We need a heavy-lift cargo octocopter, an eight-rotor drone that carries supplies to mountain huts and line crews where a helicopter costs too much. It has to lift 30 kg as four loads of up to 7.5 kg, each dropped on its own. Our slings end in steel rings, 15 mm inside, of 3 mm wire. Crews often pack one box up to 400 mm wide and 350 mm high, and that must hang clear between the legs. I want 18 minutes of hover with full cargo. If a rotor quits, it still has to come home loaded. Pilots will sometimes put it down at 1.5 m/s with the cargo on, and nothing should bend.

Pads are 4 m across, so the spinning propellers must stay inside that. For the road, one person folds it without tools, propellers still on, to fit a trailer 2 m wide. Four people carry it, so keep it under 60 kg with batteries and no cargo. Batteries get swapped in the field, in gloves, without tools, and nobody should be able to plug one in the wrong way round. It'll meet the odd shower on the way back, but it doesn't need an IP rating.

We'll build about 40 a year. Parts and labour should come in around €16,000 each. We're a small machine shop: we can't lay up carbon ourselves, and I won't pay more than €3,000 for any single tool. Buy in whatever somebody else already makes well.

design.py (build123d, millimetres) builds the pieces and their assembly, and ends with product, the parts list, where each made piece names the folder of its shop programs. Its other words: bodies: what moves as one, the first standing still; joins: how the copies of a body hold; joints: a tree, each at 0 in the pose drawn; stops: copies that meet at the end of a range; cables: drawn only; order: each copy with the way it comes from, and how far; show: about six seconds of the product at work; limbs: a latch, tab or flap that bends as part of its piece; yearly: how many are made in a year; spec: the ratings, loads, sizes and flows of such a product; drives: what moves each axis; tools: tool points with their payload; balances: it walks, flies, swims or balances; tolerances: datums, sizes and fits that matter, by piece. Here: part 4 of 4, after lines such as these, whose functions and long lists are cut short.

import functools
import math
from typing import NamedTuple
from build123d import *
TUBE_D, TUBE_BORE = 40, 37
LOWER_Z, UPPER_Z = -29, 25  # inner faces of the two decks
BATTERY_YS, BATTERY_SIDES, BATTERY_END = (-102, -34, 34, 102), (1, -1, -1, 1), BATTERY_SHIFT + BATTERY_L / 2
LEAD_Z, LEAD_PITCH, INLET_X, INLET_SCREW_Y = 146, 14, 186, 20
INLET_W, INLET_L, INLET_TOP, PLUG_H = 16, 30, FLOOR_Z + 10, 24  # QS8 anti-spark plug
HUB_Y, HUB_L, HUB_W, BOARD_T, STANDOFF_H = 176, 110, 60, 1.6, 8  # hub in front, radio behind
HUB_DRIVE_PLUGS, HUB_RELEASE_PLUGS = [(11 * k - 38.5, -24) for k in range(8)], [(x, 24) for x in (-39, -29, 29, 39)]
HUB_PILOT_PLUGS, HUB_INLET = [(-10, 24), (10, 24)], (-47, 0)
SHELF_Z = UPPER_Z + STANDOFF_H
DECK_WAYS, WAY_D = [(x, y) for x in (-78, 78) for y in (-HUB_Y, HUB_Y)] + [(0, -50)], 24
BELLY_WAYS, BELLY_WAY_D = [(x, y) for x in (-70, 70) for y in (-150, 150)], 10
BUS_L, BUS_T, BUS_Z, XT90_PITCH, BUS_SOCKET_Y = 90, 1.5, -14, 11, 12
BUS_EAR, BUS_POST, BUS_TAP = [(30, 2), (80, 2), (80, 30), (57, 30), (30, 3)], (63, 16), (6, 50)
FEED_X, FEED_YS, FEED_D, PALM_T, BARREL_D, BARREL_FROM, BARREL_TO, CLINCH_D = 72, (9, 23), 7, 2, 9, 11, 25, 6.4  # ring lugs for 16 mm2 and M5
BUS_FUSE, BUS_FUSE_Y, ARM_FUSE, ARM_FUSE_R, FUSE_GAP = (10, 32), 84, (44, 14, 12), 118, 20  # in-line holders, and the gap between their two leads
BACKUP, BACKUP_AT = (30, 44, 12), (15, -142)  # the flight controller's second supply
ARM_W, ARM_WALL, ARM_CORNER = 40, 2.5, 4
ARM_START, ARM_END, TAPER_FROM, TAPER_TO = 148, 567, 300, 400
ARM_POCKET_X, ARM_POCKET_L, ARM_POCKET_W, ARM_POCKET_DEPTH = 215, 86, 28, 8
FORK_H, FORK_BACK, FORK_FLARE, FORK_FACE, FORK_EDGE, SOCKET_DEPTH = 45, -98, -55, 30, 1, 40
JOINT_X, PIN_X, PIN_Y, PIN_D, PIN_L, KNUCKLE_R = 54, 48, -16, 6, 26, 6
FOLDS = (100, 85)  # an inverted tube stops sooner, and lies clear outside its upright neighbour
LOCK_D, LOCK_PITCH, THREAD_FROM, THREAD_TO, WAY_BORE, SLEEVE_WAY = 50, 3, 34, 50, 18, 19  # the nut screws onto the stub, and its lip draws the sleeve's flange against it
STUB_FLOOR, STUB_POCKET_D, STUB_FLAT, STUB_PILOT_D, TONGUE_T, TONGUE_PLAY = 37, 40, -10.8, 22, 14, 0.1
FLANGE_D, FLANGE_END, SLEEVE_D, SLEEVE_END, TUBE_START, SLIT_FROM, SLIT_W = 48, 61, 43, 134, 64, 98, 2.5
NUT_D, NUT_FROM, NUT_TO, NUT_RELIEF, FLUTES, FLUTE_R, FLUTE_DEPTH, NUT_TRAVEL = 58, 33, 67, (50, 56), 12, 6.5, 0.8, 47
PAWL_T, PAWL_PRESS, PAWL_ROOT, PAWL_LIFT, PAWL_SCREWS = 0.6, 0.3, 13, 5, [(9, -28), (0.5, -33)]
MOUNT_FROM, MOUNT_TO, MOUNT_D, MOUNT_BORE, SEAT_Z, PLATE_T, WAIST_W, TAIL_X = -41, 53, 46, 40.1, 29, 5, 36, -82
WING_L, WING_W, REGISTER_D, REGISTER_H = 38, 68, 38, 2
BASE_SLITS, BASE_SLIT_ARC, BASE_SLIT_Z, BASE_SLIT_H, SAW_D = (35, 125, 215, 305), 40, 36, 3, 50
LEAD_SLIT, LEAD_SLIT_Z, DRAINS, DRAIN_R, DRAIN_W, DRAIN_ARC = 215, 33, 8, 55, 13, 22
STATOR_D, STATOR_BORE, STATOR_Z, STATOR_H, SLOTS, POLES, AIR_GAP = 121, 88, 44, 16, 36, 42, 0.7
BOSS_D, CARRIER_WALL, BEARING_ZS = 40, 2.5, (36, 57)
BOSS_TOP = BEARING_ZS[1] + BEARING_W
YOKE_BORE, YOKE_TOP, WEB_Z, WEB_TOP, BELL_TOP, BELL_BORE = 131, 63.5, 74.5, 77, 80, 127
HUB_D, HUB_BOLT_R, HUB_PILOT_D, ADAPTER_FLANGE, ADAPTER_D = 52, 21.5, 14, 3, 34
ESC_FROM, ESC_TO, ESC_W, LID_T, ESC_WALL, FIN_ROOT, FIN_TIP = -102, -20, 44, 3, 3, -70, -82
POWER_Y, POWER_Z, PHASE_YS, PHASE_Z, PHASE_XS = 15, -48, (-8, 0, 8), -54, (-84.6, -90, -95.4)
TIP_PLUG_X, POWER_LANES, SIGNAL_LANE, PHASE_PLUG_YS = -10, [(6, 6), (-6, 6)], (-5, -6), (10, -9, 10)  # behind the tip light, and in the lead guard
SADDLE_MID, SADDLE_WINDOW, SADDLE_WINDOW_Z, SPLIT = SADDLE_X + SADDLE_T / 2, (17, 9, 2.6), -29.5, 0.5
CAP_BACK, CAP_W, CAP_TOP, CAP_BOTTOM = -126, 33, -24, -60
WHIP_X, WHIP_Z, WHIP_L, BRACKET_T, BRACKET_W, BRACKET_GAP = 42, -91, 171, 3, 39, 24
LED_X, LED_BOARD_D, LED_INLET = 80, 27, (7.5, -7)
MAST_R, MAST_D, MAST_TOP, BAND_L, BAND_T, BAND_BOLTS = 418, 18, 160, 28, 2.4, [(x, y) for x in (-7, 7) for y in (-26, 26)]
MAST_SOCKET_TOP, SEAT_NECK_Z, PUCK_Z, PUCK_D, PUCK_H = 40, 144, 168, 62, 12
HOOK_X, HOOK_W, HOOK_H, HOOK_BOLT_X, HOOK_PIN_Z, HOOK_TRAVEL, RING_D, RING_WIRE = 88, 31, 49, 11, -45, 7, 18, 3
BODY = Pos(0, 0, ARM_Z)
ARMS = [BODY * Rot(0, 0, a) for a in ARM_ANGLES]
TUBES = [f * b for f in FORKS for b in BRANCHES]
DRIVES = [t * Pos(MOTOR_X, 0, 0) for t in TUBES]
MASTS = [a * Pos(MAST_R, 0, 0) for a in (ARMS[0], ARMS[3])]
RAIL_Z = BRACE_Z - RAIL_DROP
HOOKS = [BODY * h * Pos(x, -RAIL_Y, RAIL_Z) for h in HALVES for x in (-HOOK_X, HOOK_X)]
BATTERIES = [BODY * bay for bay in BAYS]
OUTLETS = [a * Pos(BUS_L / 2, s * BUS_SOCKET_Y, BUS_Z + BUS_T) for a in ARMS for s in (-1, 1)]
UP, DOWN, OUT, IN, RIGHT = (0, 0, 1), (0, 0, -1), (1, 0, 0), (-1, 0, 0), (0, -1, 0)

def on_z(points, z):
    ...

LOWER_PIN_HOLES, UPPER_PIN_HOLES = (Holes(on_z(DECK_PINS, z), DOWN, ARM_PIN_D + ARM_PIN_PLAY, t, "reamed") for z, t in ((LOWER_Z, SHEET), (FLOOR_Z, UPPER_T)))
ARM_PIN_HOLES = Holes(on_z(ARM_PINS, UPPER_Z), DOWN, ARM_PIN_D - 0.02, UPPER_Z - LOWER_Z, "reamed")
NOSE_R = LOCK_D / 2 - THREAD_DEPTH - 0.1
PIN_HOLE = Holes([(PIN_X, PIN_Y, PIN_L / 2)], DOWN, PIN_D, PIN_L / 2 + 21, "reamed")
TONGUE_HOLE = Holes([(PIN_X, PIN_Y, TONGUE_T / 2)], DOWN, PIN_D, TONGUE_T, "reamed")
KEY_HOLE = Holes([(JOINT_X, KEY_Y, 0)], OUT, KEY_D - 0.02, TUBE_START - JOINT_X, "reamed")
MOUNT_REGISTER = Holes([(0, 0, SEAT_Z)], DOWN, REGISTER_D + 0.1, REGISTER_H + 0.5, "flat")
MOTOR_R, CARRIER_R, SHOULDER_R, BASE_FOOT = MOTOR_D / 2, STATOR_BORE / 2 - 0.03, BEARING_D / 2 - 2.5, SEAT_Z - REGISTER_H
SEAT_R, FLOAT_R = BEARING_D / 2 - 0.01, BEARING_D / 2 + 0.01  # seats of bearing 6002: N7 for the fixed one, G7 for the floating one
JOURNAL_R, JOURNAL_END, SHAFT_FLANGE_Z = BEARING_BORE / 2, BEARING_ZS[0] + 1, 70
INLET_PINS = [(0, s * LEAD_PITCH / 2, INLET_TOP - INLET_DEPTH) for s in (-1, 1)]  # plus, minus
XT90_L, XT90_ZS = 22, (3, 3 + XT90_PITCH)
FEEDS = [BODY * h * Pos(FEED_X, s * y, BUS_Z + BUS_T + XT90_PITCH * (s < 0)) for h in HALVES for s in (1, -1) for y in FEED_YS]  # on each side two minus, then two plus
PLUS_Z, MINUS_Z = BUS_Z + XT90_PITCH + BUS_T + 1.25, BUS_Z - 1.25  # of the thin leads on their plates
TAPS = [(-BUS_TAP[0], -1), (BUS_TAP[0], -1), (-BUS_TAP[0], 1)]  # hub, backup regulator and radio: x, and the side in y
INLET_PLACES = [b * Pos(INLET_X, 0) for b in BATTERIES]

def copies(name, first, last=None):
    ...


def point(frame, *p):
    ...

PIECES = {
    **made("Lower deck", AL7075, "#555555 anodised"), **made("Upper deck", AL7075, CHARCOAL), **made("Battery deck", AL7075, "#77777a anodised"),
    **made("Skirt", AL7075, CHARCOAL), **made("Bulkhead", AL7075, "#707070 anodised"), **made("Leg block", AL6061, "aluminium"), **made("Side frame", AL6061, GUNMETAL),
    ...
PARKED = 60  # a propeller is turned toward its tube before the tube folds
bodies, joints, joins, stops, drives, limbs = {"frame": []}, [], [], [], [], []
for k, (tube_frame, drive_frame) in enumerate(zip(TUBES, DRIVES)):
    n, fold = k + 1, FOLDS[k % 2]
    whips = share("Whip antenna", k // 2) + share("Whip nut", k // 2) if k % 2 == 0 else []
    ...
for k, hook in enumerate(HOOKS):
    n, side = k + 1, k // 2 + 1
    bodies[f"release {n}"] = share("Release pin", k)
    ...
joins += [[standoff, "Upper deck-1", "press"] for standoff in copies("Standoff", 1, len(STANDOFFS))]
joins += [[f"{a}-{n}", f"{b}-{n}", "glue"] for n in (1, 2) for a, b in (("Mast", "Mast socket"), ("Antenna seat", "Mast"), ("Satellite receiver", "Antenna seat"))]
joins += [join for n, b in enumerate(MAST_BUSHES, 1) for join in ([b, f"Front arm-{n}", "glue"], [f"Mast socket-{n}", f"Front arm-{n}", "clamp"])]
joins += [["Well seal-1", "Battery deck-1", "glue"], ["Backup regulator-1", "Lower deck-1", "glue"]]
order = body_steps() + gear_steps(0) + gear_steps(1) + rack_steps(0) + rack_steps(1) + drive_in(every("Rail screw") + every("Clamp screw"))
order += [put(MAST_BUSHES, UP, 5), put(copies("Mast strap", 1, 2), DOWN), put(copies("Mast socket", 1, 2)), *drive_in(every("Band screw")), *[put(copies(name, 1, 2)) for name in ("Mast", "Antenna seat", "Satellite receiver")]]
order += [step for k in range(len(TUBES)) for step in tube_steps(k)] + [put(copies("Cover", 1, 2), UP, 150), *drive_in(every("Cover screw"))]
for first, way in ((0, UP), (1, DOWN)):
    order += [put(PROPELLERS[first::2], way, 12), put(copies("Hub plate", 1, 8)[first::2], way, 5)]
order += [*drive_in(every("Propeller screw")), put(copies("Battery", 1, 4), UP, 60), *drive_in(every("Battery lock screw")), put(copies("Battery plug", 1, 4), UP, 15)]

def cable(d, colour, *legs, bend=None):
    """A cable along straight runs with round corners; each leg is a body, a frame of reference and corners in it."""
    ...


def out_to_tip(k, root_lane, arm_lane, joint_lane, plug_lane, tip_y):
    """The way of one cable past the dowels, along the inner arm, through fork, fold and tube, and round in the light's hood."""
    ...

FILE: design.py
def from_hub(plug, way_y):
    """Up from a plug of the hub board, and down through the nearer grommet."""
    x, y, side = plug[0], plug[1] - HUB_Y, math.copysign(1, plug[0])
    return ("frame", BODY, (x, y, SHELF_Z + BOARD_T), (x, y, 58), (side * DECK_WAYS[3][0], way_y - HUB_Y, 58), (side * DECK_WAYS[3][0], way_y - HUB_Y, 14))


def drive_cables(k):
    arm, d, right, result = f"arm {k + 1}", DRIVES[k], (1, -1)[k // 4], []
    fuse_in, fuse_out = (ARM_FUSE_R - BUS_L / 2 + s * FUSE_GAP / 2 for s in (-1, 1))
    result.append(cable(5.5, "red", ("frame", OUTLETS[k], (2 * XT90_L, 0, XT90_ZS[1]), (fuse_in, 0, XT90_ZS[1]))))
    for colour, pole, s, start in (("black", 0, 1, 2 * XT90_L), ("red", 1, -1, fuse_out)):
        result.append(cable(5.5, colour, ("frame", OUTLETS[k], (start, 0, XT90_ZS[pole])), *out_to_tip(k, (BUS_SOCKET_Y, BUS_Z + BUS_T + XT90_ZS[pole]), (3, -3 * s), 0, POWER_LANES[pole], 3 * s),
                            (arm, d, (50, 3 * s, -28), (32, 15 * s, -31), (8, 15.5 * s, -37), (-10, POWER_Y * s, POWER_Z), (ESC_TO - 9, POWER_Y * s, POWER_Z))))
    result.append(cable(3, "black", from_hub(HUB_DRIVE_PLUGS[7 - k], 3.2 * (k % 4) - 6), ("frame", BODY, (right * 40, -105, 14)), ("frame", ARMS[k // 2], (95, (-8, 8)[k % 2], 14)),
                        *out_to_tip(k, (8, 12), (8, 0), -5.5, SIGNAL_LANE, -7.5), (arm, d, (52, -7.5, -28), (38, -11, -39.5), (2, -11, -39.5), (-10, -4, POWER_Z - 1), (ESC_TO - 9, -4, POWER_Z - 1))))
    result.append(cable(2, "black", (arm, d, (ESC_TO - 9, 4, POWER_Z - 1), (-10, 4, POWER_Z - 1), (2, 11, -39.5), (38, 11, -39.5), (52, 7.5, -28), (73, 7.5, -28), (73, *LED_INLET), (LED_X, *LED_INLET))))
    for y, lane, x, turns in zip(PHASE_YS, (-5.2, -1, 3.2), PHASE_XS, ([(-84.6, -24), (-57, -21)], [(-90, -41), (-51, -32)], [(-95.4, -30), (-74, -60), (-44, -42)])):
        result.append(cable(4, "grey", (arm, d, (ESC_FROM + 9, y, PHASE_Z), (CAP_BACK + 4, y, PHASE_Z), (CAP_BACK + 4, lane, SADDLE_WINDOW_Z), (x, lane, SADDLE_WINDOW_Z),
                                        (x, 25, -18), (x, 36, BASE_SLIT_Z), *on_z(turns, BASE_SLIT_Z))))
    if k % 2 == 0:
        way = (right * DECK_WAYS[3][0], HUB_Y + (k % 4) * 3 - 3)
        result.append(cable(2, "black", ("frame", BODY, (right * 42, way[1], SHELF_Z + 10), (*way, SHELF_Z + 10), (*way, 17), (right * 40, 105, 17)), ("frame", ARMS[k // 2], (95, 0, 17)),
                            *out_to_tip(k, (13, 12), (8, 3.5), 5.5, (5, -6), 7.5), (arm, d, (50, 7.5, -28), (50, 10, -68), (WHIP_X, 0, -70), (WHIP_X, 0, WHIP_Z + 13))))
    return result


def battery_cables(k):
    """All packs and sockets are wired alike, with plus at the square end of the plug; the leads of two packs thus lie the other way round"""
    half, result = int(BATTERY_SIDES[k] < 0), []
    ahead = BATTERY_YS[k] * BATTERY_SIDES[k] > 0
    for colour, (_, y, _), rise, dip, feed in zip(("red", "black"), INLET_PINS, (0, 4), (-8, -18), (2 + (not ahead), int(ahead))):
        result.append(cable(FEED_D, colour, ("frame", BATTERIES[k], (BATTERY_END, y, LEAD_Z + rise), (INLET_X, y, LEAD_Z + rise - 14), (INLET_X, y, INLET_TOP + PLUG_H)), bend=55))
        result.append(cable(FEED_D, colour, ("frame", INLET_PLACES[k], (0, y, UPPER_Z - 9), (0, y, dip)),
                            ("frame", FEEDS[4 * half + feed], (BARREL_TO + 25, 0, BARREL_D / 2), (BARREL_TO, 0, BARREL_D / 2))))
    return result


def release_cable(k):
    x, y, _ = (math.copysign(1, v) for v in HOOKS[k].position)
    way = (x * BELLY_WAYS[3][0], y * BELLY_WAYS[3][1])
    inside = [(x * 45, -100, 10), (x * 45, 100, 10), (*way, 10)] if y > 0 else [(*way, -5)]
    outside = [(*way, -42), (x * 128, way[1], -42), (x * 166, y * 132, -138), (x * 150, y * 130, RAIL_Z + 3), (x * HOOK_X, y * 130, RAIL_Z + 3), (x * HOOK_X, y * 130, RAIL_Z - 10)]
    return cable(2.5, "black", from_hub(HUB_RELEASE_PLUGS[int(1.5 + x * (1 + y / 2))], 8), ("frame", BODY, *inside, *outside))


def receiver_cable(k):
    s, (_, y) = (1, -1)[k], DECK_WAYS[-1]
    return cable(3, "black", ("frame", MASTS[k], (0, 0, PUCK_Z), (0, 0, 10), (TAPER_FROM - MAST_R, 13, 12), (110 - MAST_R, 13, 12)), ("frame", BODY, (s * 4, y, 12), (s * 4, y, SHELF_Z + 8), (s * 4, -17.5, SHELF_Z + 5.5)))


def tap_cables():
    """Hub, backup regulator and radio each have a pair of leads and a fuse of their own."""
    (hub_x, _), (backup_x, _), (radio_x, _) = TAPS
    (x, y), past = BACKUP_AT, BUS_FUSE_Y + BUS_FUSE[1] / 2 + 12
    result = [cable(2.5, "red", ("frame", BODY, (at, s * BUS_TAP[1], PLUS_Z), (at, s * (BUS_FUSE_Y - FUSE_GAP / 2), PLUS_Z))) for at, s in TAPS]
    end, low = y + BACKUP[1] / 2, LOWER_Z + BACKUP[2] / 2
    for colour, s, z, tap, backup in (("red", -1, PLUS_Z, BUS_FUSE_Y + FUSE_GAP / 2, [(backup_x, -past, PLUS_Z), (backup_x, -past, low), (backup_x, end, low)]),
                                      ("black", 1, MINUS_Z, BUS_TAP[1], [(backup_x, -75, MINUS_Z), (x, -100, low), (x, end, low)])):
        radio_way = (-DECK_WAYS[3][0], HUB_Y + 7 * s)
        result += [cable(2.5, colour, from_hub((HUB_INLET[0], s * 2.5), 2.5 * s - 3), ("frame", BODY, (hub_x, -past, z), (hub_x, -tap, z))),
                   cable(2.5, colour, ("frame", BODY, (backup_x, -tap, z), *backup)),
                   cable(2.5, colour, ("frame", BODY, (-42, radio_way[1], SHELF_Z + 10), (*radio_way, SHELF_Z + 10), (*radio_way, 5), (radio_x, past, z), (radio_x, tap, z)))]
    way = DECK_WAYS[-1][1] - 6
    return result + [cable(3, "black", ("frame", BODY, (x + 9, end, low), (x + 9, -100, low), (x + 9, -100, 8), (0, way, 8), (0, way, 50), (15, 0, 50), (15, 0, SHELF_Z + 6.8)))]


# Rails: 51.8 V from four packs in parallel, each with its own protection (215 A in hover, 780 A peak) -> keyed QS8 plugs -> 16 mm2 feeds on bolted lugs -> two bus plates ->
#   for each drive a 90 A plug, an 80 A fuse, a 6 mm2 pair and its plugs behind the tip light -> a 120 A speed controller (27 A in hover, 97 A for seconds) ->
#   three 4 mm2 phase leads with plugs to the stator (51 A, 115 A peak), and a 12 V, 35 mA lead to the light board. A short in one arm blows its fuse, and seven rotors fly on.
# Three 5 A fuses feed the radio, the backup regulator (5 V, 3 A) and the hub board. On the hub, a 2 A fuse feeds a 12 V, 1 A converter for each release servo (0.4 A rated, 0.8 A at stall),
#   and a 1 A fuse 5 V, 1 A. Flight controller and satellite receivers run on either 5 V supply.
# Signals: each speed controller and each release has a pulse line of its own from the flight controller, through copper of the hub that needs no power; a resistor and a clamp
#   keep a damaged drive lead from the rest. CAN to the satellite receivers; a coaxial lead from the radio to each whip.
# Charge: a 21 to 1 divider on the hub gives the flight controller the bus voltage, on a core of its 5 V lead. It turns home at 49 V and lands at 47 V, before the packs cut out at 42 V.
# Stop: the remote's kill switch ends the pulses, and each speed controller then cuts its drive; there is no button on the aircraft, and the battery plugs isolate it.
# Cables are drawn in from the body before the upper deck closes. Through each fold they run in a woven sleeve, tied at the stub, that is stiff enough to push them back into the tube.
# That sleeve, the ties and the small plugs on the boards are left out
cables = [c for k in range(8) for c in drive_cables(k)] + [c for k in range(4) for c in battery_cables(k)] + [release_cable(k) for k in range(4)] + [receiver_cable(k) for k in range(2)] + tap_cables()
cables += [cable(4, "black", ("frame", BODY, (x, y - HUB_Y, SHELF_Z + BOARD_T), (x, y - HUB_Y, 56), (x, -65, 56), (*port, 56), (*port, SHELF_Z + 6.8)))
           for (x, y), port in zip(HUB_PILOT_PLUGS, ((-15, 0), (0, -15)))]
cables.append(cable(4, "black", ("frame", BODY, (0, 15, SHELF_Z + 6.8), (0, 15, 56), (0, 110, 56), (0, 128, 45), (0, HUB_Y - 26, 45))))


def close(at, size, **more):
    """A round feature that is held closer than the general tolerance."""
    return {"at": list(at), "size": size, **more}


def held(datums, *features):
    return {"general": "ISO 2768-mK", "datums": [list(p) for p in datums], "features": list(features)}


def pin_holes(holes, size="H7", position=0.05):
    return [close(Vector(p) + Vector(holes.way) * min(holes.depth / 2, 2), size, d=holes.d, position=position) for p in holes.at]


TOLERANCES = {
    "Motor base": held([(DRAIN_R, 0, SEAT_Z), (SEAT_R, 0, BEARING_ZS[0] + 4)], *[close((0, 0, z + 4), "JS7", d=2 * r, position=0.03, ra=0.8) for r, z in zip((SEAT_R, FLOAT_R), BEARING_ZS)],
                       close((CARRIER_R, 0, STATOR_Z + 8), "js7", position=0.04), close((REGISTER_D / 2, 0, SEAT_Z - 1), "h8")),
    "Rotor shaft": held([(JOURNAL_R + 1, 0, BOSS_TOP), (JOURNAL_R, 0, BEARING_ZS[1])], close((JOURNAL_R, 0, BEARING_ZS[1]), "js7", ra=0.8),
                        close((HUB_PILOT_D / 2 - 0.02, 0, WEB_TOP), "js7", position=0.03)),
    "Rotor bell": held([(HUB_D / 2, 0, WEB_Z), (HUB_PILOT_D / 2, 0, WEB_TOP - 1)], close((HUB_PILOT_D / 2, 0, WEB_TOP - 1), "H7"), close((YOKE_BORE / 2 - 0.03, 0, YOKE_TOP - 1), "js7", position=0.04)),
    "Motor mount": held([(MOUNT_TO - 10, 0, SEAT_Z), (MOUNT_REGISTER.d / 2, 0, SEAT_Z - 1)], close((MOUNT_REGISTER.d / 2, 0, SEAT_Z - 1), "H9")),
    "Hinge sleeve": held([(JOINT_X, 0, FLANGE_D / 2 - 2), (TUBE_START + 20, 0, TUBE_D / 2 + 0.1)], *pin_holes(TONGUE_HOLE), *pin_holes(KEY_HOLE, "JS7")),
    **{name: held([(JOINT_X, 0, NOSE_R - 2), (FORK_FACE - 1, 0, STUB_PILOT_D / 2 - 0.05)], *pin_holes(PIN_HOLE)) for name in ("Hinge stub", "Inverted stub")},
    **{name: held([(ARM_POCKET_X, 0, UPPER_Z), (ARM_POCKET_X, ARM_W / 2, 0)], *pin_holes(ARM_PIN_HOLES, "JS7", 0.04)) for name in ("Front arm", "Rear arm")},
    **{name: held([(0, HUB_Y, z), Vector(holes.at[0]) - Vector(0, 0, 1)], *pin_holes(holes, position=0.06)) for name, z, holes in (("Lower deck", LOWER_Z, LOWER_PIN_HOLES), ("Upper deck", UPPER_Z, UPPER_PIN_HOLES))},
}

NUMBERS = range(1, len(TUBES) + 1)
product = {
    "name": "Heavy-lift cargo octocopter drone",
    "yearly": 40,
    "pieces": PIECES,
    "bodies": bodies,
    "joins": joins,
    "joints": joints,
    "stops": stops,
    "limbs": limbs,
    "drives": drives,
    "tools": [{"on": f"Load ring-{k + 1}", "at": point(hook, 0, 0, HOOK_PIN_Z + 1.5 + RING_WIRE / 2 - RING_D), "payload_kg": 7.5} for k, hook in enumerate(HOOKS)],
    "balances": True,  # it flies
    "cables": cables,
    "order": order,
    "show": [{"move": {f"rotor {n}": 1440 for n in NUMBERS}, "seconds": 2, "steady": True},
             {"move": {**{f"rotor {n}": 2160 + PARKED * (n % 2) for n in NUMBERS}, **{f"release {n}": HOOK_TRAVEL for n in range(1, 5)}}, "seconds": 1.5, "steady": True},
             {"move": {f"pawl {n}": PAWL_LIFT for n in NUMBERS}, "seconds": 0.2},
             {"move": {f"lock {n}": NUT_TRAVEL / LOCK_PITCH * 360 for n in NUMBERS}, "seconds": 0.7},
             {"move": {**{f"pawl {n}": 0 for n in NUMBERS}, **{f"fold {n}": FOLDS[0] for n in NUMBERS[::2]}}, "seconds": 1.1},
             {"move": {f"rotor {n}": 2160 + PARKED for n in NUMBERS[1::2]}, "seconds": 0.2},
             {"move": {f"fold {n}": FOLDS[1] for n in NUMBERS[1::2]}, "seconds": 1.1}],
    "tolerances": TOLERANCES,
    # Covers, well seal, hatch plugs and canopy shed rain but aren't tight, so no IP number is claimed; boards and bus plates are coated.
    "spec": {"grams": 59000, "volts": 51.8, "watts": 11200, "run_hours": 0.32, "use": "aircraft, outdoor", "rpm": 2250,
             "loads": [{"on": f"Motor base-{n}", "newtons": 270, "way": UP} for n in (1, 2)] + [{"on": hook, "newtons": 200, "way": DOWN} for hook in copies("Release servo", 1, 2)]
             + [{"on": "Foot-1", "newtons": 1060, "way": UP}]},
}
